We sell gadgets and toys under our own brand and want a foldable mini camera quadcopter as a gift item for beginners.
A contract maker, a toy moulder and assembler, will build it.

1. Volume: 200,000 a year.
2. Folded with its propellers on, it fits a pocket of 90 x 75 x 40 mm. It opens and closes by hand, with no loose pieces, and its arms stay put in flight.
3. Flying mass: 60 g at most. It carries nothing but its own cameras.
4. Flight: 10 minutes of hovering on one charge, indoors or in still air.
5. Video: a forward 720p camera that the user tilts by hand from level to 45 degrees down and that stays where it is left, and a second camera that looks straight down. Both send to a phone.
6. Two white lights in front, so that the pilot can tell the nose from the tail.
7. The battery is swapped without tools, can't go in the wrong way round, and charges outside the craft from a 5 V USB Micro-B lead.
8. Loads: a hard landing of 10 N on one foot, a thumb pushing the battery home with 30 N, and a charging plug pushed in with 35 N.
9. Radio: 2.4 GHz, 150 m for control and 50 m for video in the open.
10. A blocked rotor must be switched off within half a second.
11. We may sell clip-on propeller guards later. Leave a place on each arm to hang one.
12. Cost: 12 US dollars ex works with the battery, without handset and packing.
13. The maker's tool budget covers moulds that open in a straight line, without side slides. Assembly is by hand, with small screwdrivers and simple jigs.

---

**What the numbers ask**

At 54 g each rotor lifts 13.5 g in hover, and it needs a margin above that to climb. A landing of 10 N on one foot is 19 times the craft's weight, so it sizes the arms. The pocket sets the layout.

**Why the arms fold, and on two levels**

A rigid frame would be simplest. Across 75 mm it has room for two rotors of 37 mm at most. Against 56 mm rotors that is 44% of the disc area, and since ideal hover power goes with one over the root of the area, it rises by half. The flight time can't bear that.

So four arms swing 118 degrees on upright pivots, with the rotors 20 mm from them. Open, the rotors stand 82 mm apart in front, 75 mm behind and 73 mm lengthwise. Folded, the pods park beside a waist of 30 mm. There the front and rear blades overlap at their edges, and on one level they would touch. The rear arms therefore stand 1.2 mm higher. One foot serves all four corners, so the rear feet end 1.2 mm above the front ones and the open craft stands tail-low by about 1 degree.

**Rotors straight on the motor shaft**

Brushless motors would last longer, but they need six switches each, 24 in all; brushed ones need four in all. At 12 dollars that decides it. A gear stage would add wheels and bearings at every corner, so the propeller is pressed straight on the 0.8 mm shaft.

The motor is a 7 x 16 mm coreless type of 1.3 ohm. It stalls at 3.7 / 1.3 = 2.85 A, with about 1.8 mN m. A lift of 13 g takes 0.62 mN m at about 18,600 rpm. Full thrust is estimated at 18 to 20 g a rotor, 1.3 to 1.5 times the weight in all, and is still to be tested.

**A hinge that also closes the body**

Steel pins with bushes would wear less, but they add pieces at 800,000 hinges a year. The arm's eye turns on a hollow 4.2 mm post of the lower shell instead. A spigot of the upper shell enters the post, and a 1.4 x 7 screw from below ties the two. Four screws thus make the pivots and close the body.

The rotor's reaction acts about the fold axis, at most 2.0 mN m on a full cell of 4.2 V. An acetal leaf clicks into notches in the eye and lets go at about 19 mN m, nine times that and still easy by hand. The second notch lies 2.5 degrees past the stop, so the leaf presses the open arm against it.

On landing, the arm's weakest section is at the hole for the motor leads, 16.9 mm from the load. There 169 N mm on a section of about 15 mm4, with 2.2 mm to its edge, gives 25 MPa. ABS yields near 40.

The motor goes up into a slotted sleeve that lets air at the can. A polypropylene foot snaps in below, holds the motor endwise and covers the wire channel.

**A camera between two cheeks**

The front camera hangs under the nose on an axis 11 mm above the ground. Detents would give only a few angles, so an O-ring on each stub axle holds it at any. The 0.8 mm cord sits in a gap of 0.625 mm, a squeeze of 22%. The camera's cap meets the chin at one end of its 45 degrees of travel and the lower shell at the other. The lens sits square in its housing, so it looks from level to 45 degrees down; a lean of 7 degrees would cost it the level view. As the camera tilts, the housing's lower edge swings 8.6 mm below the axis. The feet are therefore 17.6 mm long: 2 mm less would leave that edge only 0.4 mm above the ground. The second camera looks through the floor of the chin. Two 3 mm lamps sit in a black visor.

**The battery is the belly**

A loose cell behind a door would add a cover to lose and leave the soft pouch in the user's hand. Here the cell has its own welded case, which forms the belly and slides in from the tail on hooked rails. A tongue in the lower shell clicks over a ridge and lets go at about 10 N. A tab at the tail stops the battery going in reversed.

The 500 mAh pouch measures 25 x 35 x 7 mm, with 0.65 mm free above it for swelling. Four rotors that lift 13 g each, 52 g in all, draw 3.4 A with the electronics. At 54 g that becomes 3.4 x (54 / 52)^1.5 = 3.6 A, and 0.5 / 3.6 = 0.139 h, or 8.3 minutes. Ten minutes is missed.

A 0.65 Ah cell, about 2 mm thicker and 4 g heavier, brings the craft to 58 g with its deeper case, and leaves 2.6 mm of ground clearance under the belly's tail. It doesn't suffice alone: 3.4 x (58 / 52)^1.5 = 4.0 A, and 0.65 / 4.0 = 0.162 h, or 9.7 minutes. Ten minutes on that cell allows 3.9 A, which carries 57 g. So at least 1 g must come off elsewhere, and also the weight of the leads and most chips, which these sums leave out. They also spend the whole rated charge, and a cell gives less at this rate. Where to save it has to be worked out, and the cell must be timed in hover before the deeper case is tooled. Full thrust would fall to 1.2 to 1.4 times the weight.

The protection board also carries the Micro-B socket and a TP4056 charger. This gives the cell 0.25 A, so a full charge takes about 2.5 hours. It sheds (5 - 3.7) x 0.25 = 0.33 W beside the cell, and how warm that gets is to be tested.

Inside, a bulkhead behind the protection board takes the push of the USB plug. In the chin, a gusseted wall backs the battery's plug.

**Boards, heat and leads**

The flight board lies level above the battery and carries the radio, sensors and four motor switches. A shunt lets the processor stop the motors when their mean current over 0.3 s is too high. At low throttle a stalled motor draws too little to show there. So two resistors at each motor's switch let the processor read the motor's voltage between pulses, and it stops all four when one generates none for 0.3 s. All four motors stalled draw 4 x 4.2 / 1.3 = 12.9 A on a full cell, so the battery connectors are 15 A types. The video module gives off 0.9 W. An aluminium plate on it, in the air from a slot over the camera, brings the surface to about 10 cm2: 0.9 / (20 x 0.001) = 45 K of rise, an estimate for flight. On the ground, with about half that cooling, it would near 90 K: a larger plate or a video standby has to be worked out before release. The antennas are wires of about a quarter wave, 31 mm.

Motor leads run inside the arm and come up through a hole of 1.6 x 3.5 mm beside the pivot, which just passes their 1.4 x 3.2 mm plug. Slack in the body allows for folding.

**Moulds that open in a straight line**

At 200,000 a year every plastic piece is injection moulded. The shells, arms, chin and battery case are ABS, which is stiff and takes thread-forming screws. Feet and propellers are polypropylene, which survives bending. Walls are about 1 mm. Where a hook or lip is undercut, a window beside it lets the steel through, so no slide is needed.

**Assembly and service**

Arms, camera with chin, visor and battery are built first. The chin is screwed to the lower shell; then come the video module, springs, flight board, arms, visor and plugs. The upper shell closes all, and four screws go in from below. The battery and propellers come last. The same four screws open it for repair, and propellers pull off.

**Check against the brief**

- Volume: moulding suits it, but mould cavities and assembly hours have to be worked out with the maker.
- Folded size: met, about 80 x 68 x 37 mm with the blades turned along the body. The front arms must open before the rear ones, which then brush the front propellers aside.
- Arms stay put: 19 against 2.0 mN m by estimate; to be tested.
- Mass: about 54 g as the pieces add up, 58 with the larger cell, both without leads and most chips, so the limit of 60 isn't shown to be kept; to be weighed.
- Ten minutes: missed, 8.3 by calculation; 9.7 with the larger cell, unless the craft gets lighter elsewhere.
- Cameras: both views are met, the front one with a 720p module, and so is the tilt from level to 45 degrees down. The O-rings' hold is to be tested, and so is the Wi-Fi module's link to the phone. Near 30 degrees of tilt the housing is only about 2.4 mm above the ground, and nobody can level it in flight. Feet 2 mm longer would still fold to 39 mm; whether landings need them is to be tested.
- Lights: met.
- Battery swap and keying: met. Charging outside the craft: met, by the Micro-B socket and the charger in the battery; the charger's warmth is to be tested.
- Landing: the arm's 25 MPa leaves out the sharp corners at its channel's end, which need a radius; arm, pivot and shells are to be tested. The 30 N and 35 N pushes have their walls and are to be tested.
- Radio reach: to be tested.
- Blocked rotor: 0.3 s by design, from the shunt and from each motor's voltage; to be tested down to idle. The cut-off acts through firmware; only pulling the battery isolates the motors. What opens the switches if the processor hangs has to be worked out.
- Guards: each pod has a lug, but its slot is 0.45 mm wide at most, so the guard needs a thin tongue.
- Cost: not costed; the maker has to quote it. Brushed motors, plastic pivots and eight screws serve it.
- Straight-opening moulds: met.

**Still missing from the model**

This holds up its release:
- the larger cell and its deeper case, with the weight saved elsewhere that they need
- the radius in the arm's channel
- the larger plate on the video module, unless a video standby replaces it

design.py (build123d, millimetres) builds the pieces and their assembly, and ends with product, the parts list, where each made piece names the folder of its shop programs. Its other words: bodies: what moves as one, the first standing still; joins: how the copies of a body hold; joints: a tree, each at 0 in the pose drawn; after: joints that move first; holds_by: the pair that keeps a setting, or hand, or load; flexible: thin and springy; stops: copies that meet at the end of a range; followers: pushed along until they touch; cables: drawn only; order: each copy with the way it comes from, and how far; show: about six seconds of the product at work; set: formed after fitting; comes_out: pulls right out; bends: pressed aside as the other moves; limbs: a latch, tab or flap that bends as part of its piece; yearly: how many are made in a year; spec: the ratings, loads, sizes and flows of such a product; drives: what moves each axis; tools: tool points with their payload; balances: it walks, flies, swims or balances. Part 1 of 2:

FILE: design.py
"""Folding mini camera quadcopter, folded. The nose points to -y, the craft's left side to +x."""

import functools
import math
from bisect import bisect
from itertools import accumulate

from build123d import *


WALL = 1.0
RIB = 1.1  # ribs, and the walls of the arms and of the belly
DRAFT, LEAST_DRAFT = 1.0, 0.6
PLAY = 0.1
SIDES = (1, -1)  # left, right
UP, DOWN, AFT, AHEAD = [0, 0, 1], [0, 0, -1], [0, 1, 0], [0, -1, 0]
ON_BASE = (Align.CENTER, Align.CENTER, Align.MIN)
UNDER_TOP = (Align.CENTER, Align.CENTER, Align.MAX)

# Thread-forming screws, 1.4 pan head
PILOT_D, CLEAR_D, HEAD_SEAT_D, HEAD_SEAT_H = 1.1, 1.6, 3.0, 1.3
SCREW_D, HEAD_D, HEAD_H = 1.4, 2.7, 1.16
PIVOT_SCREW_L, SHORT_SCREW_L = 7, 5

# Body
NOSE_Y, NOSE_R, NOSE_T, TAIL_Y = -38.2, 43, 2.9, 41
UNDERSIDE_Z, SEAM_Z, EYE_Z = 15.6, 17.5, 21
SEAM_RAMP = (-34.5, -27)  # the seam falls from the visor's tips to the hinge discs
FLOOR_Z = UNDERSIDE_Z + RIB
# Rows: y, half width, height at the middle, fullness across, fullness upward, brow over the eye, x where the brow starts
CANOPY_ROWS = [
    (-40, 15.7, 21.6, 6.0, 2.2, 1.9, 4.4),
    (-35, 16.7, 24.3, 5.2, 2.4, 1.7, 5.2),
    (-30, 17.5, 26.4, 4.2, 3.0, 1.5, 6.3),
    (-24, 18.3, 28.5, 3.6, 4.2, 0.8, 8.0),
    (-18, 18.7, 29.9, 3.2, 5.0, 0.0, 9.0),
    (-12, 18.7, 30.5, 2.8, 5.4, 0.0, 9.0),
    (-6, 17.0, 31.0, 2.6, 5.4, 0.0, 9.0),
    (0, 15.4, 31.4, 2.5, 5.4, 0.0, 9.0),
    (8, 15.0, 31.7, 2.5, 5.4, 0.0, 9.0),
    (20, 15.0, 31.8, 2.5, 5.4, 0.0, 9.0),
    (30, 15.0, 31.5, 2.5, 5.4, 0.0, 9.0),
    (37, 14.8, 30.8, 2.5, 5.4, 0.0, 9.0),
    (42, 13.2, 28.4, 2.5, 5.4, 0.0, 9.0),
]
# Rows of the underside, under the canopy's half widths: y, height at the middle, the two fullnesses, bag under the eye, its start
HULL_ROWS = [
    (-40, 19.4, 5.0, 2.0, 1.2, 4.6),
    (-35, 16.8, 5.0, 2.0, 0.3, 4.6),
    (-30, 15.2, 7.0, 2.2, 0.0, 4.6),
    (-24, 14.9, 13.0, 2.5, 0.0, 4.6),
    (0, 14.9, 14.0, 2.5, 0.0, 4.6),
    (42, 14.9, 14.0, 2.5, 0.0, 4.6),
]
BROW_W, SKIN_STEP, SKIN_PAST = 5.5, 2, 0.5
PANEL_FRONT, PANEL_REAR, PANEL_H = -8.2, 31.3, 0.4
PANEL_HALF = (10.2, 8.8, 8.4)  # front, middle, rear
BUTTON_Y, BUTTON_D, BUTTON_NECK, BUTTON_ROOT_Y, BUTTON_SLOT = 15.3, 6.0, 2.8, 21.3, 0.55
BUTTON_TOP_Z = 32.2
STEM_Y, STEM_D = 13.5, 2.0
INTAKE_Y, INTAKE = -33.4, (9, 3.2)  # a slot over the camera, which lets air in to the video module
LIP_Y, LIP_L, LIP_X, LIP_H = 12, 14, 13.85, 1.2  # locates the shells

# Visor
EYE_X, EYE_A, EYE_B, EYE_TILT = 10.6, 5.2, 2.9, 4
BAR_Z, BAR_H = 20.5, 2.7
VISOR_T, VISOR_SUNK = 2.0, 0.1
FLANGE_W, FLANGE_H, FLANGE_T = 9, 3.7, 0.9
LAMP_D, LAMP_Y, LAMP_TUBE_D = 3.0, -31.2, 5.3  # T-1 (3 mm) lamps

# Hinges
FOLD = 118
FRONT_PIVOT, REAR_PIVOT = (23.6, -20), (20.3, 32.5)
FRONT_FOLDED, REAR_FOLDED = 2, 2.5  # the folded arms splay by these angles
FRONT_ARM_Z, REAR_ARM_Z = 17.6, 18.8
FORK_R, FORK_REACH = 5.7, 15
FRONT_SHOULDER_T, REAR_SHOULDER_T, SHOULDER_ROUND = 3.1, 3.9, 1.2
PAD_W, PAD_OUT, PAD_H = 6.2, 3.6, 0.9
REAR_DISC_Z, DISC_T = 16.1, RIB
POST_D, THRUST_D, END_FLOAT = 4.2, 7.0, 0.1
SPIGOT_D, SPIGOT_TIP_D, SPIGOT_L, THRUST_RIB_L, THRUST_RIB_T = 2.7, 2.1, 0.7, 6.2, 0.9

# Detent springs, in the frame of the folded arm
DETENT, DETENT_ANGLE, PRELOAD = 0.4, 40, 0.3  # the notch's depth and flank; how far the free nose would reach past its seat
NOTCH_PAST = 2.5  # the second notch lies so far past the stop, so that the nose presses the open arm on it
LEAF_T, LEAF_H, LEAF_Z, LEAF_Y, LEAF_BOW, LEAF_PAST = 0.9, 3.0, -0.6, 7.25, 0.8, 0.6
LEAF_RESTS, NOSE_W, NOSE_LEAD = (-6.5, 10.5), 1.6, 0.8
GUIDE_Y, GUIDE_H, GUIDE_T, REST_W = (4.55, 5.8), 1.3, 1.3, 2.0

# Arms, from their underside
ARM_L, ARM_W, ROOT_H, BEAM_H, STEP_X = 20, 7.2, 4.0, 5.0, 10
ARM_EYE_R, ARM_EYE_TOP_R = 4.3, 4.1
CHANNEL_X, CHANNEL_W, LEAD_HOLE = 3.1, 5.0, (1.6, 3.5)
COLLAR_D, SLEEVE_D, SLEEVE_H, LIP_T, LIP_D = 9.9, 9.4, 12.1, 1.05, 4.6
CHEEK_PAD_W, CHEEK_PAD_R = 5.4, 5.8
LONG_SLOT_W, SHORT_SLOT_W, SHORT_SLOT_Z = 3.2, 2.8, 7.6
LUG_R, LUG_T, LUG_ANGLE, LUG_GAP, LUG_Z, LUG_TOP = 6.2, 1.0, 34, 3.6, 2.9, 5.3
LEG_W, LEG_R, LEG_T, BARB, LEDGE_Z = 2.4, 4.7, 0.85, 0.35, 4.3
HOOK_Z, LEG_ROOT_R = LEDGE_Z + PLAY, LEG_R - 0.05
WIRE_WAY_W, WIRE_WAY_R = 2.0, 4.4

# Feet, from the arm's underside
CUP_H, CUP_D, CUP_END_D, CUP_WINDOW_W, CUP_WINDOW_Z = 7.3, 9.25, 9.0, 3.2, -2.7
FOOT_L, FOOT_D, FOOT_END_D = FRONT_ARM_Z, 5.4, 4.2
CUP_BORE, STRIP_T, STRIP_END = 7.05, 1.1, FORK_R + 0.4

# Motors: 716 coreless
MOTOR_D, CAN_L, SHAFT_D, SHAFT_OUT = 7.0, 16.0, 0.8, 5.4
END_CAP_D, MOTOR_L = 6.2, 16.5  # over the brush cap
MOTOR_Z, MOTOR_END_PLAY = SLEEVE_H - LIP_T, 0.2
BORE_PLAY, CRUSH, CRUSH_R = 0.02, 0.025, 0.3  # the bore's play and the crush of its four ribs, on the radius

# Propellers
PROP_R, HUB_D, HUB_H, ROOT_BLEND = 28, 4.3, 5.8, 0.7
HUB_Z = SLEEVE_H + 0.3
BLADE_T, BLADE_LAND = 0.9, 0.5
BLADE_Z, BLADE_RISE, CAMBER = 2.5, 0.8, 0.3  # at the hub, from there to the tip, at the widest chord
ROOT_ANGLE, TIP_ANGLE = 32, 10
# Rows: radius, chord
BLADE_ROWS = [(1.2, 2.9), (4, 4.4), (7.5, 6.0), (11, 7.1), (15, 7.6), (19, 7.4), (22.5, 6.5), (25, 5.2), (26.6, 3.8), (27.5, 2.4), (PROP_R, 1.0)]

# Chin and front camera
BELLY_W, BELLY_ROUND, CHIN_ROUND, TAIL_ROUND = 28.8, 2.4, 2.6, 4.0
BELLY_Z = 5.7
CHIN_FRONT, CHIN_REAR = -25.5, -14.5
TILT_Y, TILT_Z, TILT = -33.5, 11, 45  # so far forward that the housing stays above the feet at every tilt
CHEEK_X, CHEEK_T, CHEEK_R, CHEEK_Y, CHEEK_Z = 9.05, 2.45, 5.0, -30.6, 9.5
CHEEK_PEG, PEG_D = (10.2, -29.5), 1.4
AXLE_D, AXLE_STEP_X, AXLE_END_X, SEAT_D = 2.6, 7.0, 6.05, 2.75
RING_BORE, RING_CORD = 1.5, 0.8  # O-ring for friction, squeezed by 22% in its seat
CHIN_SCREW, SILL_Z = (11.9, -21.4), 7.6
DOWN_Y, DOWN_WINDOW_D, DOWN_SEAT_Z, DOWN_VENT = -19.7, 4.6, 9.0, (3.9, 2.8)
# The housing, from its tilt axis. Rows: y, width, bottom, top
HOUSING_ROWS = [(-5.7, 12.2, -7.35, 1.25), (0, 17.5, -7.45, 3.9)]
FACE_Y, FACE_Z, FACE_LEAN, FACE_ROUND = -4.7, -2.7, 0, 0.3  # without lean, the lens looks from level to 45 degrees down
PLATE_W, PLATE_H, PLATE_T = 11.7, 7.4, 1.1
PLATE_GATE_X, PLATE_GATE_ROOM = 3.7, 1.8
CAP_HEEL, CAP_BULGE, CAP_DEPTH, STOP_X, STOP_Y, STOP_W = 2, (5.5, -4.9), 6.6, 6, 9.3, 2.6
BOSS_X, BOSS_GAP, PIN_AT, PIN_SIZE = 4.9, (-4.2, -2.4), (6.5, -5.4), 1.2  # join the housing and its cap
LENS_D = 5.4
LENS_L, SENSOR_W, SENSOR_T = 2.9, 6.5, 2.0
POCKET_W, POCKET_T, POCKET_RIBS = SENSOR_W + 0.06, 1.2, [(-6.6, BOSS_GAP[0]), (-0.7, 0.5)]  # clocks a camera module

# Battery
PACK_FRONT, PACK_REAR, PACK_TOP, PACK_WALL = CHIN_REAR + 0.05, 39.5, UNDERSIDE_Z - PLAY, 1.05
PACK_FLOOR, LID_Z = BELLY_Z + PACK_WALL, PACK_TOP - PACK_WALL
DIRECTOR_W, DIRECTOR_H = 0.5, 0.3  # the ridge that melts in the ultrasonic weld
VENT_ROWS, VENT_PITCH, VENT_HOLES, VENT_STEP, VENT_Y, VENT = 6, 3.9, 11, 3.0, 9, (1.2, 1.9)
RAIL_X, RAIL_T, RAIL_LIP, RAIL_TOP, HOOK_UNDER = 5.6, RIB, 1.25, 17.9, FLOOR_Z + 0.12
RAIL_Y, RAIL_HOOKS = (-5.5, PACK_REAR - 0.1), [(-4.5, 7), (23, 35)]
RAMP, RAMP_L = 0.6, 1.5  # lead-ins of the rails, hooks and lips
KEY_W, KEY_Z = 7, 19  # the tab at the tail, which the bay refuses if the battery is offered the wrong way round
BAY_X, BAY_Z, BAY_FRONT = 7.0, 18.1, -6
BAY_LIPS = [(-5, 8), (11, 23), (26, 38)]
LATCH_Y, LATCH_L, LATCH_W, LATCH_T, LATCH_PAST, LATCH_CATCH, RIDGE_Z = 21, 11.5, 7, 1.25, 1.8, 0.85, 17.6  # it lets go at about 10 N
LATCH_HOLD, LATCH_TIP = 50, 0.4  # the flank that holds, and the width of the tooth's tip and of the ridge's crest
CELL = (25, 35, 7)  # 702535 pouch: 0.65 stays free over it and its tape, for swelling
CELL_Y, CELL_TAPE = 18.75, 0.05
GUARD = (25, 13, 0.8)  # protection board
GUARD_Y, GUARD_Z = -6.65, 8.4
GUARD_TOP = GUARD_Z + GUARD[2]
BULKHEAD_Y, BULKHEAD_Z = GUARD_Y + GUARD[1] / 2 + PLAY, 13.6
POWER_W, POWER_H, POWER_PITCH, PIN_D, PIN_L, PIN_LEAD = 7.2, 3.6, 3.5, 1.5, 4.5, 0.4  # connectors with two 1.5 mm pins, 15 A
POWER_X, POWER_Z, POWER_FLOAT = -8.2, GUARD_TOP + POWER_H / 2, 0.3
POWER_SOCKET_L, POWER_PLUG_L, POWER_FLANGE, POWER_MOUTH_Y = 6, 5, 1.2, PACK_FRONT + 0.2
USB_X, USB_W, USB = 6, 8.2, (7.5, 5.6, 2.6)  # USB Micro-B receptacle: its place, its port's width, its size
CHARGER, CHARGER_AT = (6, 4.9, 1.7), (0, -4.5)
CELL_PAD, CELL_TAB_W = (8.5, -2.1), 3

# Electronics
BOARD = (26, 40, 0.8)
BOARD_Y, BOARD_Z, BOARD_CORNER = 11, 21.5, 1
BOARD_TOP = BOARD_Z + BOARD[2]
BOARD_SCREWS, BOARD_PEGS = [(10.4, 1.5), (-10.4, 20)], [(-10.4, 1.5), (10.4, 20)]
SWITCH, SWITCH_H, PLUNGER_D, SWITCH_STROKE, STEM_GAP = (4.2, 2.8, 1.4), 1.9, 1.6, 0.3, 0.1  # C&K KMR2: it clicks after 0.25
SOCKET_L, SOCKET_H, SOCKET_INSET, PLUG_OUT = 4.25, 2.9, 0.8, 2.0  # JST SH, 1 mm pitch, side entry
MOTOR_SOCKET, MOTOR_PLUG, MOTOR_PITCH = (4.2, 4.5, 1.4), (3.2, 5.0, 1.4), 1.2  # Molex Pico-EZmate, plugged from above
MOTOR_PLUG_OUT, MOTOR_PLUG_Z, MOTOR_CATCH = 1.0, 0.25, (0.3, 1.2, 0.35)
SOCKETS = {"front left": (9.8, -1, 2), "lamps": (3.9, -1, 2), "video": (-3, -1, 4), "front right": (-9.9, -1, 2),
           "rear left": (8, 1, 2), "rear right": (-8, 1, 2)}  # x, the board's end, pins
HEADER_AT, HEADER_H, HEADER_PIN_L, HEADER_BACK, FLAG_L = (-1.6, -0.2), 2, 3, 1.5, 5  # the battery lead's header and its flag plug
BARO, BARO_SIZE, BARO_FOAM, PAD_CORNER = (7, 14.5), (2.5, 2, 0.95), (4.5, 8, 3), 0.8
ANTENNA_PAD = (-10.8, 15)
VIDEO, VIDEO_AT, TAPE = (15.5, 15, 0.8), (2.6, -15), (14, 10, 1)
SHIELD, SHIELD_Y = (12, 8, 1.6), 2
SPREADER_T, SPREADER_CORNER = 0.3, 1
SPREADER = [(12, -9.5), (-3.4, -9.5), (-3.4, -21), (-12, -21), (-12, -25.5), (-7.5, -25.5), (-7.5, -33), (7.5, -33), (7.5, -25.5), (12, -25.5)]
RIBBON_X, RIBBON_SLOT = 3.7, (VIDEO_AT[0], -24)
LEAD_Y, LEAD_WINDOW_Y, LEAD_WINDOW = -18.2, -17.75, (POWER_W + 0.6, POWER_H + 0.4)


def tan(angle):
    return math.tan(math.radians(angle))


def polar(r, angle):
    return r * math.cos(math.radians(angle)), r * math.sin(math.radians(angle))


def block(x0, x1, y0, y1, z0, z1):
    return Solid.make_box(abs(x1 - x0), abs(y1 - y0), abs(z1 - z0), Plane((min(x0, x1), min(y0, y1), min(z0, z1))))


def pilot(depth):
    """The hole for a thread-forming screw, from its mouth at z = 0 along +z."""
    taper = depth / 2 * tan(LEAST_DRAFT)
    return Solid.make_cone(PILOT_D / 2 + taper, PILOT_D / 2 - taper, depth)


def both(shape):
    """The shape and its mirror image on the other side of the craft."""
    return [shape, shape.mirror(Plane.YZ)]


# ---------------------------------------------------------------- the skin


def between(rows, y):
    """A row at y, on curves through the given rows that never overshoot them."""
    rates = [[(v - u) / (b[0] - a[0]) for u, v in zip(a, b)] for a, b in zip(rows, rows[1:])]
    slopes = [rates[0], *([2 * p * q / (p + q) if p * q > 0 else 0 for p, q in zip(a, b)] for a, b in zip(rates, rates[1:])), rates[-1]]
    k = min(max(bisect([r[0] for r in rows], y) - 1, 0), len(rows) - 2)
    h = rows[k + 1][0] - rows[k][0]
    t = (y - rows[k][0]) / h
    return [(1 + 2 * t) * (1 - t) ** 2 * a + t * (1 - t) ** 2 * h * p + t * t * (3 - 2 * t) * b + t * t * (t - 1) * h * q
            for a, b, p, q in zip(rows[k], rows[k + 1], slopes[k], slopes[k + 1])][1:]


def seam_z(y):
    return SEAM_Z + (EYE_Z - SEAM_Z) * min(max((SEAM_RAMP[1] - y) / (SEAM_RAMP[1] - SEAM_RAMP[0]), 0), 1)


@functools.cache
def half_section(y, side, count=16):
    """Points at even steps from the seam to the middle of the canopy (side 1) or of the underside (side -1)."""
    half, *row = between(CANOPY_ROWS, y)
    crown, across, upward, brow, brow_x = row if side > 0 else between(HULL_ROWS, y)
    base = (seam_z(y - 1) + seam_z(y + 1)) / 2 - side * SKIN_PAST
    high, fine = abs(crown - base), []
    for k in range(601):
        turn = math.pi / 4 * (1 - math.cos(math.pi * k / 600))
        rise = math.sin(turn) ** (2 / upward)
        x = (half - tan(DRAFT) * high * rise) * max(math.cos(turn), 0) ** (2 / across) * (k < 600)
        over = min(max((x - brow_x) / BROW_W, 0), 1)
        fine.append(Vector(x, 0, base + side * (high + brow * over * over * (3 - 2 * over)) * rise))
    run = [0, *accumulate((b - a).length for a, b in zip(fine, fine[1:]))]
    spots = [(bisect(run, s := run[-1] * k / count) - 1, s) for k in range(1, count)]
    return [fine[0], *(fine[i] + (fine[i + 1] - fine[i]) * ((s - run[i]) / (run[i + 1] - run[i])) for i, s in spots), fine[-1]]


def section(y, side, depth):
    """The outline across the body at y, depth under its surface."""
    points, ahead, behind = (half_section(y + step, side) for step in (0, -0.5, 0.5))
    ring = [points[0] - Vector(0, 0, side), *points, Vector(-points[-2].X, 0, points[-2].Z)]
    half = []
    for before, p, after, a, b in zip(ring, points, ring[2:], ahead, behind):
        normal = Vector(side * (after - before).Z, 0, -side * (after - before).X).normalized() if half else Vector(1, 0, 0)
        half.append(p - normal * depth * math.hypot(1, normal.dot(b - a)) + Vector(0, y, 0))
    half[0] -= Vector(0, 0, side * depth / 4)
    whole = half + [Vector(-p.X, y, p.Z) for p in half[-2::-1]]
    ways = [Vector(-tan(DRAFT), 0, way * side) * (half[1] - half[0]).length for way in (1, -1)]
    return Wire([Edge.make_spline(whole, ways, parameters=list(range(len(whole))), scale=False), Edge.make_line(whole[-1], whole[0])])


@functools.cache
def lofted(side, depth=0.0, first=CANOPY_ROWS[0][0], last=CANOPY_ROWS[-1][0]):
    return Solid.make_loft([section(y, side, depth) for y in range(first, last + 1, SKIN_STEP)])


def nose_round(depth):
    """All that lies further than depth behind the nose's curved front."""
    return Solid.make_cylinder(NOSE_R - depth, 40, Plane((0, NOSE_Y + NOSE_R, 0)))


@functools.cache
def plan(side, depth=0.0):
    """The bounds of the curved nose and of the drafted tail."""
    with BuildPart() as bounds:
        with BuildSketch(Plane.YZ):
            tail = [(TAIL_Y - depth - side * (z - SEAM_Z) * tan(DRAFT), z) for z in (0, 40)]
            Polygon((NOSE_Y + NOSE_R, 0), *tail, (NOSE_Y + NOSE_R, 40), align=None)
        extrude(amount=NOSE_R + 1, both=True)
        add(nose_round(min(depth / WALL, 1) * NOSE_T) & block(-50, 50, -50, NOSE_Y + NOSE_R, 0, 40))
    return bounds.part


@functools.cache
def skin(side, depth=0.0):
    """The canopy or the underside as a solid, depth under its surface."""
    body = lofted(side, depth) & plan(side, depth)
    return body if side > 0 else body & block(-50, 50, -50, 50, UNDERSIDE_Z + depth, 40)


@functools.cache
def past_seam(side, reach=60):
    """All that lies above the seam (side 1) or under it (side -1)."""
    with BuildPart() as part:
        with BuildSketch(Plane.YZ):
            line = [(-reach, EYE_Z), (SEAM_RAMP[0], EYE_Z), (SEAM_RAMP[1], SEAM_Z), (reach, SEAM_Z)]
            Polygon(*[*line, (reach, side * reach), (-reach, side * reach)][::side], align=None)
        extrude(amount=reach, both=True)
    return part.part


def panel_prism(inset=0.0):
    front, middle, rear = PANEL_HALF
    with BuildPart() as prism:
        with BuildSketch(Plane.XY.offset(26)) as outline:
            with BuildLine():
                y0, y1 = PANEL_FRONT + inset, PANEL_REAR - inset
                for s in SIDES:
                    ThreePointArc((s * (front - inset), y0), (s * (middle - inset), (y0 + y1) / 2), (s * (rear - inset), y1))
                Line((front - inset, y0), (inset - front, y0))
                Line((rear - inset, y1), (inset - rear, y1))
            make_face()
            fillet(outline.vertices(), 2.4 - inset)
        extrude(amount=10)
    return prism.part


def visor_outline(gap=0.0):
    """Two eyes and the bar between them, seen from the front."""
    with BuildSketch(Plane.XZ) as outline:
        for s in SIDES:
            with Locations((s * EYE_X, EYE_Z)):
                Ellipse(EYE_A + gap, EYE_B + gap, rotation=s * EYE_TILT)
        with Locations((0, BAR_Z)):
            Rectangle(2 * EYE_X, BAR_H + 2 * gap)
        fillet([v for v in outline.vertices() if abs(v.X) < EYE_X], 4 - gap)
    return outline.sketch


@functools.cache
def visor_seat():
    """The window in the nose and the groove behind it for the visor's flange."""
    with BuildPart() as window:
        extrude(visor_outline(PLAY), amount=42)
        add(nose_round(NOSE_T + PLAY), mode=Mode.SUBTRACT)
        add(flange(PLAY))
    return window.part


def flange(gap=0.0):
    width, high = FLANGE_W / 2 + gap, FLANGE_H / 2 + gap
    return (block(-width, width, -42, 0, BAR_Z - high, BAR_Z + high) & nose_round(VISOR_T - FLANGE_T - gap / 2)) - nose_round(VISOR_T + gap / 2)


# ---------------------------------------------------------------- the hinges


class Hinge:
    """One corner. hand is 1 where the arm opens clockwise (A), -1 where it opens the other way (B)."""

    def __init__(self, end, side):
        front = end == "front"
        self.name, self.side, self.hand = f"{end} {'left' if side > 0 else 'right'}", side, side if front else -side
        x, self.y = FRONT_PIVOT if front else REAR_PIVOT
        self.x, self.z = side * x, FRONT_ARM_Z if front else REAR_ARM_Z
        self.disc_z = UNDERSIDE_Z if front else REAR_DISC_Z
        self.folded = 90 - side * FRONT_FOLDED if front else side * REAR_FOLDED - 90
        self.fork = Location((self.x, self.y, 0), (0, 0, self.folded - self.hand * FOLD))  # x along the open arm
        self.arm = Location((self.x, self.y, self.z), (0, 0, self.folded))
        self.pod = self.arm * Pos(ARM_L, 0, 0)
        self.post_z, self.slot_z = self.z + ROOT_H + END_FLOAT / 2, self.z + ROOT_H + 0.15
        self.top_z = self.slot_z + (FRONT_SHOULDER_T if front else REAR_SHOULDER_T)
        self.seat_z = self.z - FRONT_ARM_Z + UNDERSIDE_Z + HEAD_SEAT_H
        self.spring = self.arm * Pos(0, 0, LEAF_Z + LEAF_H / 2) * Rot(90 - 90 * self.hand, 0, 0)


HINGES = FRONT_LEFT, FRONT_RIGHT, REAR_LEFT, REAR_RIGHT = [Hinge(end, side) for end in ("front", "rear") for side in SIDES]
LEFT_HINGES = (FRONT_LEFT, REAR_LEFT)


def fork_outline(z, inset=0.0):
    with BuildSketch(Plane.XY.offset(z)) as outline:
        Circle(FORK_R - inset)
        Rectangle(FORK_REACH, 2 * (FORK_R - inset), align=(Align.MAX, Align.CENTER))
    return outline.sketch


def shoulder(hinge, inset=0.0):
    """The upper half of a fork with its raised pad; with an inset, the room inside."""
    low = SEAM_Z - inset
    with BuildPart() as part:
        extrude(fork_outline(low, inset), amount=hinge.top_z - inset - low, taper=DRAFT)
        fillet(part.edges().group_by(Axis.Z)[-1], SHOULDER_ROUND - 0.7 * inset)
        with BuildSketch(Plane.XY.offset(hinge.top_z - inset)) as pad:
            with Locations((PAD_OUT - inset, 0)):
                Rectangle(FORK_REACH, PAD_W - 2 * inset, align=(Align.MAX, Align.CENTER))
            fillet(pad.vertices().group_by(Axis.X)[-1], 2.4 - inset)
        if not inset:
            extrude(amount=PAD_H)
            fillet(part.edges().group_by(Axis.Z)[-1], 0.7)
    return hinge.fork * part.part


def swing_slot(hinge):
    """The room that the arm sweeps in its fork. The slot's two ends are the stops."""
    half, far = ARM_W / 2 + 0.03, 10
    root, along = Vector(polar(half, FOLD + 90)), Vector(polar(far, FOLD))
    corners = [(0, -half), (far, -half), (far, far), tuple(root + along)[:2], tuple(root)[:2]]
    with BuildPart() as part:
        with BuildSketch(Plane.XY.offset(hinge.z)):
            Polygon(*[(x, hinge.hand * y) for x, y in corners][:: hinge.hand], align=None)
        outline = part.pending_faces[0]
        extrude(amount=hinge.slot_z - hinge.z, taper=DRAFT)
        extrude(outline, amount=hinge.z - SEAM_Z + 1, dir=(0, 0, -1))
    return hinge.fork * part.part


def disc(hinge, inset=0.0):
    """The lower half of a fork; with an inset, the tray inside."""
    with BuildPart() as part:
        extrude(fork_outline(hinge.disc_z + inset * DISC_T, inset), amount=SEAM_Z - hinge.disc_z + inset)
        if not inset:
            fillet(part.edges().group_by(Axis.Z)[0], 0.6)
    return hinge.fork * part.part


def leaf_y(x):
    """The leaf's face toward the eye, which bows away from it to both ends."""
    reach = abs(LEAF_RESTS[x > 0]) + LEAF_PAST
    return LEAF_Y + LEAF_BOW * (abs(x) - NOSE_W / 2) / (reach - NOSE_W / 2)


def make_detent_spring():
    """A leaf on two rests, with a nose that clicks into the notches of the arm's eye.
    At 6 N/mm it presses the open arm on its stop with 1.5 N, and lets it go at 3.3 N, which is about 19 mN m."""
    ends, half = (LEAF_RESTS[0] - LEAF_PAST, LEAF_RESTS[1] + LEAF_PAST), NOSE_W / 2
    tip = ARM_EYE_R - DETENT - PRELOAD
    flank = tip + half * tan(DETENT_ANGLE)
    with BuildPart() as spring:
        with BuildSketch() as outline:
            back = [(x, leaf_y(x) + LEAF_T) for x in (ends[1], half, -half, ends[0])]
            Polygon((0, tip), (half, flank), (half, LEAF_Y), (ends[1], leaf_y(ends[1])), *back,
                    (ends[0], leaf_y(ends[0])), (-half, LEAF_Y), (-half, flank), align=None)
            fillet([v for v in outline.vertices() if abs(v.Y - LEAF_Y) < 0.01], 0.5)
            fillet(outline.vertices().sort_by(Axis.Y)[0], 0.2)
        extrude(amount=LEAF_H / 2, taper=LEAST_DRAFT)
        # The eye comes down on this bevel and pushes the nose back
        split(bisect_by=Plane((0, tip + NOSE_LEAD, LEAF_H / 2), z_dir=(0, 1, -1)))
        mirror(about=Plane.XY)
    return spring.part


def spring_seat(hinge):
    """Two rests behind the leaf's ends, and a guide on each side of its nose."""
    floor, hand = FLOOR_Z - 0.3 - hinge.z, hinge.hand
    with BuildPart() as seat:
        for x in LEAF_RESTS:
            back = leaf_y(x + math.copysign(LEAF_PAST, x)) + LEAF_T
            add(block(x - REST_W / 2, x + REST_W / 2, hand * leaf_y(x), hand * (back + RIB), floor, LEAF_Z))
            with BuildSketch(Plane.XY.offset(floor)):
                with Locations((x, hand * (leaf_y(x) + LEAF_T + REST_W / 2 + 0.03))):
                    Circle(REST_W / 2 + 0.03)
            extrude(amount=LEAF_Z + LEAF_H - floor, taper=LEAST_DRAFT)
        reach, near, far = (NOSE_W + PLAY) / 2, *(hand * y for y in GUIDE_Y)
        add(block(-reach - GUIDE_T, reach + GUIDE_T, near, far, hinge.disc_z + DISC_T / 2 - hinge.z, LEAF_Z + GUIDE_H))
        add(block(-reach, reach, near, far, LEAF_Z, LEAF_Z + GUIDE_H), mode=Mode.SUBTRACT)
    return hinge.arm * seat.part


def spring_keeper(hinge):
    """Hangs from the shoulder and keeps the nose down in its guide."""
    low = LEAF_Z + LEAF_H + 1.5 * PLAY
    with BuildPart() as keeper:
        with Locations((0, hinge.hand * sum(GUIDE_Y) / 2, low)):
            Cone(0.6, 0.68, hinge.top_z - WALL / 2 - hinge.z - low, align=ON_BASE)
    return hinge.arm * keeper.part


# ---------------------------------------------------------------- the shells


def button_outline(grow=0.0):
    with BuildSketch(Plane.XY.offset(BUTTON_TOP_Z - 3)) as outline:
        with Locations((0, BUTTON_Y)):
            Circle(BUTTON_D / 2 + grow)
            Rectangle(BUTTON_NECK + 2 * grow, BUTTON_ROOT_Y - BUTTON_Y + (not grow), align=(Align.CENTER, Align.MIN))
    return outline.sketch


def tail_notch():
    return block(-BAY_X - WALL - PLAY, BAY_X + WALL + PLAY, TAIL_Y - 3, TAIL_Y + 2, SEAM_Z - 1, BAY_Z + WALL + PLAY)


@functools.cache
def make_upper_shell():
    panel_rows = dict(first=-12, last=34)
    with BuildPart() as shell:
        # Canopy with its raised panel, and the four shoulders
        add(skin(1))
        add(lofted(1, -PANEL_H, **panel_rows) & panel_prism())
        add([part for hinge in LEFT_HINGES for part in both(shoulder(hinge))])
        add(past_seam(1), mode=Mode.INTERSECT)
        # Hollowed to an even wall
        add(skin(1, WALL), mode=Mode.SUBTRACT)
        add(lofted(1, WALL / 2, **panel_rows) & panel_prism(WALL), mode=Mode.SUBTRACT)
        add([part for hinge in LEFT_HINGES for part in both(shoulder(hinge, WALL))], mode=Mode.SUBTRACT)
        add([part for hinge in LEFT_HINGES for part in both(swing_slot(hinge))], mode=Mode.SUBTRACT)
        # Each shoulder has a boss whose spigot enters the pivot post, and whose ribs hold the arm's eye down
        for hinge in HINGES:
            high = hinge.top_z - WALL / 2 - hinge.post_z
            with Locations(hinge.fork * Pos(0, 0, hinge.post_z)):
                Cone(POST_D / 2, POST_D / 2 + high * tan(DRAFT), high, align=ON_BASE)
                with PolarLocations(0, 2, 0, 180):
                    Box(THRUST_RIB_L, THRUST_RIB_T, high, align=ON_BASE)
                Cone(SPIGOT_TIP_D / 2, SPIGOT_D / 2, SPIGOT_L, align=UNDER_TOP)
                with Locations((0, 0, -SPIGOT_L)):
                    add(pilot(hinge.seat_z + PIVOT_SCREW_L + 0.7 - hinge.post_z + SPIGOT_L), mode=Mode.SUBTRACT)
        add([spring_keeper(hinge) for hinge in HINGES])
        # Visor window and battery bay
        add([visor_seat(), tail_notch()], mode=Mode.SUBTRACT)
        # Button tongue with its power sign
        extrude(button_outline(BUTTON_SLOT) - button_outline(), amount=5, mode=Mode.SUBTRACT)
        with BuildSketch(Plane.XY.offset(BUTTON_TOP_Z - 0.3)):
            with Locations((0, BUTTON_Y)):
                Circle(1.9)
                Circle(1.4, mode=Mode.SUBTRACT)
                Rectangle(1.7, 3, align=(Align.CENTER, Align.MIN), mode=Mode.SUBTRACT)
                Rectangle(0.5, 2.1, align=(Align.CENTER, Align.MIN))
        extrude(amount=1, mode=Mode.SUBTRACT)
        stem_z = BOARD_TOP + SWITCH_H + STEM_GAP
        with Locations((0, STEM_Y, stem_z)):
            Cone(STEM_D / 2, STEM_D / 2 + 0.1, BUTTON_TOP_Z - 0.6 - stem_z, align=ON_BASE)
    return shell.part


def bay(grow=0.0):
    """The channel that the battery's rails run in."""
    return block(-BAY_X - grow, BAY_X + grow, BAY_FRONT - grow, TAIL_Y + 1, UNDERSIDE_Z - 1, BAY_Z + grow)


def lip_windows():
    """The mould's steel reaches the top of each lip through these."""
    return [block(s * (RAIL_X + 0.15), s * BAY_X, y0, y1, FLOOR_Z - RAMP, BAY_Z + 2) for y0, y1 in BAY_LIPS for s in SIDES]


def bay_lip(y0, y1):
    """A lip that the battery's hooks slide on, with lead-ins on its top and on its edge."""
    edge, root = RAIL_X + 0.15, BAY_X + 0.5
    with BuildPart() as lip:
        with BuildSketch(Plane.YZ):
            Polygon((y0, UNDERSIDE_Z), (y1, UNDERSIDE_Z), (y1, FLOOR_Z - RAMP), (y1 - RAMP_L, FLOOR_Z), (y0 + RAMP_L / 2, FLOOR_Z), (y0, FLOOR_Z - RAMP / 2), align=None)
        extrude(amount=root)
        with BuildSketch():
            Polygon((edge, y0), (root, y0), (root, y1), (edge + RAMP, y1), (edge, y1 - RAMP_L), align=None)
        extrude(amount=FLOOR_Z, mode=Mode.INTERSECT)
    return lip.part


def pivot_post(hinge):
    """A thrust boss, and a post as high as the arm's eye with a socket for the upper shell's spigot."""
    low, root = hinge.disc_z + DISC_T / 2, hinge.z - END_FLOAT / 2
    top, socket = POST_D / 2 - ROOT_H * tan(LEAST_DRAFT), hinge.post_z - SPIGOT_L - PLAY
    with BuildPart() as post:
        with BuildSketch(Plane.XZ):
            Polygon((0, low), (THRUST_D / 2 + 0.05, low), (THRUST_D / 2, root), (POST_D / 2, root), (top, hinge.post_z - 0.4), (top - 0.25, hinge.post_z),
                    (SPIGOT_D / 2 + 0.05, hinge.post_z), (SPIGOT_TIP_D / 2, socket), (0, socket), align=None)
        revolve(axis=Axis.Z)
    return hinge.fork * post.part


def head_seats():
    return [Solid.make_cylinder(HEAD_SEAT_D / 2, hinge.seat_z - UNDERSIDE_Z + 1, Plane((hinge.x, hinge.y, UNDERSIDE_Z - 1))) for hinge in HINGES]


@functools.cache
def make_lower_shell():
    with BuildPart() as shell:
        # Tray with the four hinge discs
        add(skin(-1))
        add(past_seam(-1), mode=Mode.INTERSECT)
        add([part for hinge in LEFT_HINGES for part in both(disc(hinge))])
        add(skin(-1, RIB), mode=Mode.SUBTRACT)
        add([part for hinge in LEFT_HINGES for part in both(disc(hinge, WALL))], mode=Mode.SUBTRACT)
        add(visor_seat(), mode=Mode.SUBTRACT)
        # Each disc has the pivot post, ribs to its rim, and the hole for the screw
        add([pivot_post(hinge) for hinge in HINGES])
        for hinge in HINGES:
            low = hinge.disc_z + DISC_T / 2
            with Locations(hinge.fork * Pos(0, 0, low)):
                with PolarLocations(FORK_R - 1.7, 2, -15 * hinge.hand, 200 * hinge.hand):
                    Box(2.6, 0.8, SEAM_Z - low, align=ON_BASE)
                Cone(CLEAR_D / 2 - 0.04, CLEAR_D / 2 + 0.04, hinge.post_z - low, align=ON_BASE, mode=Mode.SUBTRACT)
        add(head_seats(), mode=Mode.SUBTRACT)
        add([spring_seat(hinge) for hinge in HINGES])
        # Lips that locate the upper shell
        add(both(block(LIP_X - RIB, LIP_X, LIP_Y - LIP_L / 2, LIP_Y + LIP_L / 2, FLOOR_Z - 0.3, SEAM_Z + LIP_H)))
        # Battery bay with three lips a side and the latch tongue
        add(bay(WALL) & block(-20, 20, -20, TAIL_Y - 0.05, FLOOR_Z - 0.3, 20))
        add(bay(), mode=Mode.SUBTRACT)
        add(block(-BAY_X - WALL, BAY_X + WALL, LATCH_Y - LATCH_L - 3, LATCH_Y - LATCH_L, BAY_Z, BAY_Z + LATCH_T))
        add(lip_windows(), mode=Mode.SUBTRACT)
        add([lip for ends in BAY_LIPS for lip in both(bay_lip(*ends))])
        add(block(-KEY_W / 2 - 0.3, KEY_W / 2 + 0.3, RAIL_Y[1] - RIB - 0.3, TAIL_Y, BAY_Z, BAY_Z + WALL), mode=Mode.SUBTRACT)
        with Locations((0, LATCH_Y - LATCH_L, BAY_Z)):
            Box(LATCH_W + 2, LATCH_L + LATCH_PAST + 1, WALL, align=(Align.CENTER, Align.MIN, Align.MIN), mode=Mode.SUBTRACT)
            Box(LATCH_W, LATCH_L + LATCH_PAST, LATCH_T, align=(Align.CENTER, Align.MIN, Align.MIN))
        with BuildSketch(Plane.YZ):
            high, front, rear = BAY_Z - RIDGE_Z + LATCH_CATCH, LATCH_Y - LATCH_TIP / 2, LATCH_Y + LATCH_TIP / 2
            Polygon((front, BAY_Z - high), (rear, BAY_Z - high), (rear + high, BAY_Z), (front - high / tan(LATCH_HOLD), BAY_Z), align=None)
        extrude(amount=LATCH_W / 2, both=True)
        # Posts for the flight board: two take screws, two have pegs
        with Locations(*[(x, y, FLOOR_Z - 0.3) for x, y in BOARD_SCREWS + BOARD_PEGS]):
            Cone(1.6, 1.5, BOARD_Z - FLOOR_Z + 0.3, align=ON_BASE)
        with Locations(*[Location((x, y, BOARD_Z), (180, 0, 0)) for x, y in BOARD_SCREWS]):
            add(pilot(SHORT_SCREW_L - BOARD[2] + 0.5), mode=Mode.SUBTRACT)
        with Locations(*[(x, y, BOARD_Z) for x, y in BOARD_PEGS]):
            Cone(CLEAR_D / 2 - PLAY, 0.55, 1.4, align=ON_BASE)
        # Holes for the chin's screws and pegs, the cameras' ribbons and the battery lead's plug
        with BuildSketch(Plane.XY.offset(UNDERSIDE_Z)):
            for (x, y), d in ((CHIN_SCREW, CLEAR_D), (CHEEK_PEG, PEG_D + PLAY)):
                with Locations((x, y), (-x, y)):
                    Circle(d / 2)
            with Locations(RIBBON_SLOT):
                SlotOverall(14, 2)
            with Locations((POWER_X, LEAD_WINDOW_Y)):
                RectangleRounded(*LEAD_WINDOW, 0.7)
        extrude(amount=RIB, mode=Mode.SUBTRACT)
        # Air intake over the camera
        with BuildSketch(Plane.XY.offset(UNDERSIDE_Z)):
            with Locations((0, INTAKE_Y)):
                RectangleRounded(*INTAKE, 0.5)
        extrude(amount=BAR_Z - UNDERSIDE_Z, mode=Mode.SUBTRACT)
        # A blade closes the notch over the battery plug and holds its upper flange
        add(block(POWER_X - POWER_W / 2, POWER_X + POWER_W / 2, CHIN_REAR - RIB - 0.05, CHIN_REAR - 0.1, POWER_Z + POWER_H / 2 + POWER_FLOAT, FLOOR_Z))
    return shell.part


def make_visor():
    with BuildPart() as visor:
        extrude(visor_outline(), amount=42)
        add(nose_round(VISOR_SUNK), mode=Mode.INTERSECT)
        add(nose_round(VISOR_T), mode=Mode.SUBTRACT)
        add(flange())
        for s in SIDES:
            eye = Plane((s * EYE_X, LAMP_Y - 1, EYE_Z), x_dir=(1, 0, 0), z_dir=(0, -1, 0))
            lean = math.degrees(math.asin(EYE_X / NOSE_R))
            face = eye.origin.Y - (NOSE_Y + NOSE_R - polar(NOSE_R, lean)[0])
            # Lamp tube, dished reflector and lamp seat
            with Locations(eye):
                Cone(LAMP_TUBE_D / 2 - 0.1, LAMP_TUBE_D / 2, face - 1, align=ON_BASE)
            with BuildSketch(eye.offset(face - 1.4)):
                Circle(LAMP_D / 2 + 0.3)
            with BuildSketch(eye.offset(face + 0.05).location * Rot(0, s * lean, 0)):
                Ellipse(EYE_A - 0.7, EYE_B - 0.5, rotation=s * EYE_TILT)
            loft(mode=Mode.SUBTRACT)
            with Locations(eye):
                Cylinder(LAMP_D / 2 + 0.07, face, align=ON_BASE, mode=Mode.SUBTRACT)
    return visor.part


# ---------------------------------------------------------------- arms, feet and rotors


def motor_bore(top):
    """A lead-in and a drafted bore for the 7 mm can."""
    narrow = MOTOR_D / 2 + BORE_PLAY
    wide = narrow + MOTOR_Z * tan(LEAST_DRAFT)
    with BuildPart() as bore:
        with BuildSketch(Plane.XZ):
            Polygon((0, 0), (wide + 0.2, 0), (wide, 0.5), (narrow, MOTOR_Z - 0.5), (narrow, top), (0, top), align=None)
        revolve(axis=Axis.Z)
    return Pos(ARM_L, 0, 0) * bore.part


def crush_ribs():
    """Four straight ribs centre the can over the bore's whole length and grip it lightly; the lip and the foot hold it endwise."""
    with BuildPart() as ribs:
        with Locations((ARM_L, 0, 0.5)):
            with PolarLocations(MOTOR_D / 2 - CRUSH + CRUSH_R, 4, 45):
                Cone(0.02, CRUSH_R, 1, align=ON_BASE)
                with Locations((0, 0, 1)):
                    Cylinder(CRUSH_R, MOTOR_Z - 1.5, align=ON_BASE)
    return ribs.part


def sleeve_slots():
    """Two long slots and two short ones: they pass the lip, and open into the bore."""
    with BuildPart() as slots:
        for z, size in ((LEDGE_Z, (LONG_SLOT_W, 2 * (LEG_R + BARB + 0.03))), (SHORT_SLOT_Z, (SLEEVE_D + 1, SHORT_SLOT_W))):
            with BuildSketch(Plane.XY.offset(z)):
                with Locations((ARM_L, 0)):
                    Rectangle(*size)
            extrude(amount=SLEEVE_H + 1 - z, taper=-LEAST_DRAFT)
        add(motor_bore(SLEEVE_H + 2), mode=Mode.SUBTRACT)
    return slots.part


def pivot_bore():
    """It has the post's taper, and a lead-in."""
    r = POST_D / 2 + PLAY
    with BuildPart() as bore:
        with BuildSketch(Plane.XZ):
            Polygon((0, 0), (r + 0.3, 0), (r, 0.3), (r - ROOT_H * tan(LEAST_DRAFT), ROOT_H), (0, ROOT_H), align=None)
        revolve(axis=Axis.Z)
    return bore.part


@functools.cache
def arm_hollow():
    """Motor bore, wire channel and leg channels, all open to the underside."""
    with BuildPart() as hollow:
        with BuildSketch(Plane.XZ):
            end = ARM_L - SLEEVE_D / 2
            Polygon((CHANNEL_X, 0), (end, 0), (end, BEAM_H - RIB), (STEP_X + 1.2, BEAM_H - RIB), (STEP_X + 0.2, ROOT_H - RIB), (CHANNEL_X, ROOT_H - RIB), align=None)
        extrude(amount=ARM_W / 2, both=True)
        with BuildSketch():
            Rectangle(end, CHANNEL_W, align=(Align.MIN, Align.CENTER))
        extrude(amount=BEAM_H, taper=DRAFT, mode=Mode.INTERSECT)
        add(block(end - 1, ARM_L, -WIRE_WAY_W / 2, WIRE_WAY_W / 2, 0, ROOT_H - RIB))
        add(motor_bore(MOTOR_Z))
        # The foot's two legs rise in this channel, and hook over its upper end
        with BuildSketch():
            with Locations((ARM_L, 0)):
                RectangleRounded(LEG_W + 0.4, 2 * LEG_R + 0.16, 0.35)
        extrude(amount=LEDGE_Z, taper=LEAST_DRAFT)
    return hollow.part

def guard_lug():
    """A bowed bar on two brackets: the propeller guard's tongue goes in behind it."""
    with BuildPart() as lug:
        with BuildSketch(Plane.XZ.rotated((0, 0, -LUG_ANGLE))):
            Polygon((4.3, 0.5), (COLLAR_D / 2 - 0.1, 0.5), (LUG_R, 2.0), (LUG_R, LUG_Z), (LUG_R - 0.04, LUG_TOP),
                    (LUG_R - LUG_T, LUG_TOP), (LUG_R - LUG_T, LUG_Z), (4.3, LUG_Z), align=None)
        revolve(axis=Axis.Z, revolution_arc=2 * LUG_ANGLE)
        add(block(0, LUG_R + 1, -LUG_GAP / 2, LUG_GAP / 2, 0, LUG_Z), mode=Mode.SUBTRACT)
    return Pos(ARM_L, 0, 0) * lug.part


@functools.cache
def make_arm_a():
    """Opens clockwise: front left and rear right."""
    with BuildPart() as part:
        # Beam, which steps down to pass under the shoulder
        for x, high in ((0, ROOT_H), (STEP_X - 0.5, ROOT_H), (STEP_X + 0.5, BEAM_H), (ARM_L, BEAM_H)):
            with BuildSketch(Plane.YZ.offset(x)) as beam:
                Trapezoid(ARM_W, high, 90 - DRAFT, align=(Align.CENTER, Align.MIN))
                fillet(beam.vertices().group_by(Axis.Y)[-1], 0.4)
        loft(ruled=True)
        Cone(ARM_EYE_R, ARM_EYE_TOP_R, ROOT_H, align=ON_BASE)
        # Collar with a pad on each side
        with Locations((ARM_L, 0, 0)):
            Cone(COLLAR_D / 2, COLLAR_D / 2 - BEAM_H * tan(DRAFT), BEAM_H, align=ON_BASE)
        with BuildSketch():
            with Locations((ARM_L, 0)):
                RectangleRounded(CHEEK_PAD_W, 2 * CHEEK_PAD_R, 1.0)
        extrude(amount=BEAM_H, taper=DRAFT)
        # Sleeve
        with Locations((ARM_L, 0, BEAM_H)):
            Cone(SLEEVE_D / 2, SLEEVE_D / 2 - 0.13, SLEEVE_H - BEAM_H, align=ON_BASE)
        fillet(part.edges().group_by(Axis.Z)[-1], 0.8)
        with BuildSketch(Plane.XY.offset(LUG_Z)):
            with Locations((ARM_L + SLEEVE_D / 2 + 0.05, 0)):
                Rectangle(1, 5, align=(Align.MIN, Align.CENTER))
        extrude(amount=BEAM_H, mode=Mode.SUBTRACT)
        add(guard_lug())
        add([pivot_bore(), arm_hollow()], mode=Mode.SUBTRACT)
        add(crush_ribs())
        # Slots that cool the motor, and the hole in the sleeve's lip
        add(sleeve_slots(), mode=Mode.SUBTRACT)
        with Locations((ARM_L, 0, MOTOR_Z)):
            Cylinder(LIP_D / 2, LIP_T, align=ON_BASE, mode=Mode.SUBTRACT)
        # The motor's plug and leads come up through a hole of their own, walled off from the pivot; two detent notches
        with BuildSketch(Plane.XY.offset(ROOT_H - RIB)):
            with Locations((CHANNEL_X, 0)):
                RectangleRounded(*LEAD_HOLE, 0.3, align=(Align.MIN, Align.CENTER))
        extrude(amount=RIB, mode=Mode.SUBTRACT)
        with BuildSketch():
            with PolarLocations(ARM_EYE_R - DETENT, 2, 90, 2 * (FOLD + NOTCH_PAST)):
                Polygon((0, 0), (0.7, -0.7 / tan(DETENT_ANGLE)), (0.7, 0.7 / tan(DETENT_ANGLE)), align=None)
        extrude(amount=ROOT_H, taper=-LEAST_DRAFT, mode=Mode.SUBTRACT)
    return part.part


def make_arm_b():
    with BuildPart() as part:
        add(mirror(make_arm_a(), Plane.XZ, mode=Mode.PRIVATE))
    return part.part


@functools.cache
def foot_hollow():
    """The room for the motor's end and its leads, and the core of the foot."""
    floor = RIB - CUP_H
    with BuildPart() as hollow:
        with BuildSketch(Plane.XZ):
            Polygon((0, 0), (0, 1.4 - FOOT_L), (FOOT_END_D / 2 - RIB, 1.4 - FOOT_L), (FOOT_D / 2 - RIB, floor),
                    (CUP_BORE / 2, floor), (CUP_BORE / 2 - floor * tan(LEAST_DRAFT), 0), align=None)
        revolve(axis=Axis.Z)
        with BuildSketch():
            Rectangle(WIRE_WAY_R, WIRE_WAY_W, align=(Align.MAX, Align.CENTER))
        extrude(amount=floor, taper=LEAST_DRAFT)
    return hollow.part


def cup_rib(x, length, width, corner):
    with BuildPart() as rib:
        with BuildSketch(Plane(origin=(x, 0, 0), x_dir=(1, 0, 0), z_dir=(0, 0, -1))):
            RectangleRounded(length, width, corner)
        extrude(amount=CUP_H - 0.1, taper=1.5 * DRAFT)
        fillet(rib.edges().group_by(Axis.Z)[0], 0.6)
    return rib.part


def cup_windows():
    """Three windows, which run out through the edge of the cup's floor."""
    with BuildPart() as windows:
        with BuildSketch(Plane.XY.offset(CUP_WINDOW_Z)):
            with PolarLocations(CUP_D / 2, 3, -90, 270):
                Rectangle(4, CUP_WINDOW_W)
        extrude(amount=-CUP_H, taper=-LEAST_DRAFT)
        add(foot_hollow(), mode=Mode.SUBTRACT)
        with Locations((0, 0, RIB - CUP_H)):
            Cylinder(CUP_BORE / 2, CUP_H, align=UNDER_TOP, mode=Mode.SUBTRACT)
    return windows.part


def snap_leg():
    inner, top = LEG_R - LEG_T, HOOK_Z + 0.9
    with BuildPart() as leg:
        with BuildSketch(Plane.YZ):
            Polygon((inner, 0), (LEG_ROOT_R, 0), (LEG_R, HOOK_Z), (LEG_R + BARB, HOOK_Z), (LEG_R + BARB, HOOK_Z + 0.3), (LEG_R, top), (inner + top * tan(LEAST_DRAFT), top), align=None)
        extrude(amount=LEG_W, both=True)
        for s in SIDES:
            split(bisect_by=Plane((s * LEG_W / 2, 0, 0), z_dir=(-s, 0, -tan(LEAST_DRAFT))))
    return leg.part


def make_foot():
    with BuildPart() as foot:
        # Cup with flats under the collar's pads and a bulge for the leads
        Cone(CUP_END_D / 2, CUP_D / 2, CUP_H, align=UNDER_TOP)
        fillet(foot.edges().group_by(Axis.Z)[0], 0.8)
        add(cup_rib(0, CUP_WINDOW_W + 1.6, 2 * LEG_ROOT_R, 0.9))
        add(cup_rib(-(WIRE_WAY_R + 1.2) / 2, WIRE_WAY_R + 1.2, WIRE_WAY_W + 2.6, 1.6))
        # Tapered foot
        with Locations((0, 0, -CUP_H)):
            Cone(FOOT_END_D / 2, FOOT_D / 2, FOOT_L - CUP_H, align=UNDER_TOP)
        fillet(foot.edges().group_by(Axis.Z)[0], 1.5)
        add(foot_hollow(), mode=Mode.SUBTRACT)
        add(cup_windows(), mode=Mode.SUBTRACT)
        # Ribs that back the motor's rear cap when a propeller is pressed on
        with Locations((0, 0, RIB - CUP_H)):
            with PolarLocations(END_CAP_D / 2 - 0.2, 4, 45):
                Box(1.8, RIB, CUP_H - RIB + MOTOR_Z - MOTOR_L - MOTOR_END_PLAY, align=ON_BASE)
        # Snap legs
        add([snap_leg(), snap_leg().mirror(Plane.XZ)])
        # Strip that closes the arm's wire channel
        half = CHANNEL_W / 2 - 0.12
        add(block(STRIP_END - ARM_L, -SLEEVE_D / 2 - 0.1, -half, half, 0, STRIP_T))
    return foot.part


def chord_line(r):
    """The height of the chord's middle at that radius, and its slope."""
    return BLADE_Z + BLADE_RISE * r / PROP_R, tan(TIP_ANGLE + (ROOT_ANGLE - TIP_ANGLE) * (1 - r / PROP_R) ** 2)


def blade_section(r, chord):
    """A cambered section with a land at each edge. The leading edge is at -y, and high."""
    (z, slope), full = chord_line(r), chord / max(c for _, c in BLADE_ROWS)
    half, rise, camber = chord / 2, chord / 2 * slope, CAMBER * full**2
    belly = (BLADE_LAND + (BLADE_T - BLADE_LAND) * math.sqrt(full)) / 2
    lead, trail = ([(r, -way * half, z + way * rise + up * BLADE_LAND / 2) for up in (1, -1)] for way in (1, -1))
    return Wire([Edge.make_bezier(lead[0], (r, 0, z + 2 * (camber + belly) - BLADE_LAND / 2), trail[0]), Edge.make_line(*trail),
                 Edge.make_bezier(trail[1], (r, 0, z + 2 * (camber - belly) + BLADE_LAND / 2), lead[1]), Edge.make_line(lead[1], lead[0])])


@functools.cache
def make_propeller_a():
    """Turns clockwise, seen from above."""
    blade = Solid.make_loft([blade_section(*row) for row in BLADE_ROWS])
    with BuildPart() as prop:
        Cylinder(HUB_D / 2, HUB_H, rotation=(0, 0, 90), align=ON_BASE)
        fillet(prop.edges().group_by(Axis.Z)[-1], 0.9)
        with PolarLocations(0, 2):
            add(blade)
        fillet(prop.edges(Select.NEW), ROOT_BLEND)
        # Press fit on the 0.8 shaft, with a lead-in: 0.04 tight, twice the scatter of the ground core pin
        Cylinder(SHAFT_D / 2 - 0.02, MOTOR_Z + SHAFT_OUT - HUB_Z, align=ON_BASE, mode=Mode.SUBTRACT)
        Cone(SHAFT_D / 2 + 0.3, SHAFT_D / 2 - 0.02, 0.4, align=ON_BASE, mode=Mode.SUBTRACT)
    return prop.part


def make_propeller_b():
    with BuildPart() as prop:
        add(mirror(make_propeller_a(), Plane.XZ, mode=Mode.PRIVATE))
    return prop.part


def make_motor():
    with BuildPart() as can:
        Cylinder(MOTOR_D / 2, CAN_L, align=UNDER_TOP)
        fillet(can.edges().filter_by(GeomType.CIRCLE), 0.25)
        Cylinder(END_CAP_D / 2, MOTOR_L, align=UNDER_TOP)
        Cylinder(1.3, 0.5, align=ON_BASE)
        with Locations((0, 0, 0.5)):
            Cylinder(SHAFT_D / 2 + 0.02, CAN_L - 2, align=UNDER_TOP, mode=Mode.SUBTRACT)
    return can.part


def make_motor_shaft():
    with BuildPart() as shaft:
        with Locations((0, 0, SHAFT_OUT)):
            Cylinder(SHAFT_D / 2, SHAFT_OUT + CAN_L - 2.55, align=UNDER_TOP)
    return shaft.part


# ---------------------------------------------------------------- chin and cameras


def belly(square, round_end, radius, top, inset=0.0):
    """A tub of the belly's section, square at one end, with corners of that radius at the other."""
    way = math.copysign(1, round_end - square)
    with BuildPart() as tub:
        with BuildSketch(Plane.XY.offset(UNDERSIDE_Z)) as outline:
            with Locations((0, (square + round_end) / 2)):
                Rectangle(BELLY_W - 2 * inset, abs(round_end - square) - 2 * inset)
            fillet(outline.vertices().group_by(Axis.Y)[-1 if way > 0 else 0], radius + 0.2 - inset)
        extrude(amount=BELLY_Z + inset - UNDERSIDE_Z, taper=DRAFT)
        fillet([e for e in tub.edges().group_by(Axis.Z)[0] if abs(e.center().Y - square) > 2], BELLY_ROUND - inset)
        if top < UNDERSIDE_Z:
            split(bisect_by=Plane.XY.offset(top), keep=Keep.BOTTOM)
    return tub.part


def chin_tub(inset=0.0):
    return belly(CHIN_REAR, CHIN_FRONT, CHIN_ROUND, UNDERSIDE_Z, inset)


def pack_tub(top, inset=0.0):
    return belly(PACK_FRONT, PACK_REAR, TAIL_ROUND, top, inset)


def cheek():
    with BuildPart() as part:
        with BuildSketch(Plane.YZ.offset(CHEEK_X - 1)):
            with Locations((CHEEK_Y, CHEEK_Z)):
                Circle(CHEEK_R)
            with BuildLine():
                start = Vector(CHEEK_Y, CHEEK_Z) + Vector(polar(CHEEK_R, 165))
                end = Vector(CHEEK_Y, CHEEK_Z) + Vector(polar(CHEEK_R, -2))
                top = UNDERSIDE_Z + 3
                Polyline(start, end, (end.X + (top - end.Y) * tan(2), top), (start.X + (top - start.Y) * tan(15), top), close=True)
            make_face()
        extrude(amount=CHEEK_T + 2)
        split(bisect_by=Plane((CHEEK_X + CHEEK_T, 0, UNDERSIDE_Z), z_dir=(-1, 0, tan(LEAST_DRAFT))))
        for way in SIDES:
            split(bisect_by=Plane((CHEEK_X, 0, TILT_Z), z_dir=(1, 0, way * tan(LEAST_DRAFT))))
        outer = part.faces().sort_by(Axis.X)[-1]
        fillet([e for e in outer.edges() if e.center().Z < top - 0.1], 1.8)
        split(bisect_by=Plane.XY.offset(UNDERSIDE_Z), keep=Keep.BOTTOM)
        add(block(CHEEK_X + 0.1, CHEEK_X + 1.4, CHEEK_Y + CHEEK_R - 1, CHIN_FRONT + 2, CHEEK_Z - 1.5, UNDERSIDE_Z))
        # Stub axle for the camera, stepped down for its friction ring
        with BuildSketch(Plane((0, TILT_Y, TILT_Z))):
            Polygon((AXLE_END_X, 0), (CHEEK_X + 0.5, 0), (CHEEK_X + 0.5, AXLE_D / 2), (AXLE_STEP_X, AXLE_D / 2), (AXLE_STEP_X, RING_BORE / 2),
                    (AXLE_END_X + 0.2, RING_BORE / 2), (AXLE_END_X, RING_BORE / 2 - 0.2), align=None)
        revolve(axis=Axis((0, TILT_Y, TILT_Z), (1, 0, 0)))
        # A peg ties the cheek to the lower shell and locates the chin
        with Locations((*CHEEK_PEG, UNDERSIDE_Z)):
            Cylinder(PEG_D / 2, RIB, align=ON_BASE)
        chamfer(part.edges().group_by(Axis.Z)[-1], 0.3)
    return part.part


def notch(x, y, z, width):
    """A drafted notch, open at the top, in a wall that stands across the craft at y."""
    with BuildPart() as part:
        with BuildSketch(Plane.XZ.offset(-y)):
            with Locations((x, z)):
                Trapezoid(width, 10, 90 + LEAST_DRAFT, align=(Align.CENTER, Align.MIN))
        extrude(amount=1.6, both=True)
    return part.part


def chin_notches():
    """The opening toward the camera, on whose sill the cap's tabs lie, and the seat in which the battery plug floats."""
    return [notch(0, CHIN_FRONT, SILL_Z, 2 * CHEEK_X + 0.1), notch(POWER_X, CHIN_REAR + 0.1, POWER_Z - POWER_H / 2 - POWER_FLOAT, POWER_W + 2 * POWER_FLOAT)]


def plug_backing():
    """A wall behind the battery plug takes the push of mating. It runs from the screw boss to the camera's pocket, and has a gusset."""
    face, floor, top = CHIN_REAR - POWER_PLUG_L - 0.03, BELLY_Z + RIB / 2, POWER_Z + POWER_H / 2
    with BuildPart() as backing:
        with BuildSketch(Plane.XY.offset(top)):
            with Locations((-POCKET_W / 2 - POCKET_T / 2, face)):
                Rectangle(BELLY_W / 2 - RIB / 2 - POCKET_W / 2 - POCKET_T / 2, RIB + 0.2, align=(Align.MAX, Align.MAX))
        extrude(amount=floor - top, taper=-LEAST_DRAFT)
        for z, length, width in ((floor, 2.8, RIB + 0.15), (top, 0.6, RIB)):
            with BuildSketch(Plane.XY.offset(z)):
                with Locations((POWER_X - 0.3, face - 1)):
                    Rectangle(width, length, align=(Align.CENTER, Align.MAX))
        loft()
    return Pos(0, -(top - floor) * tan(LEAST_DRAFT) / 2, 0) * backing.part
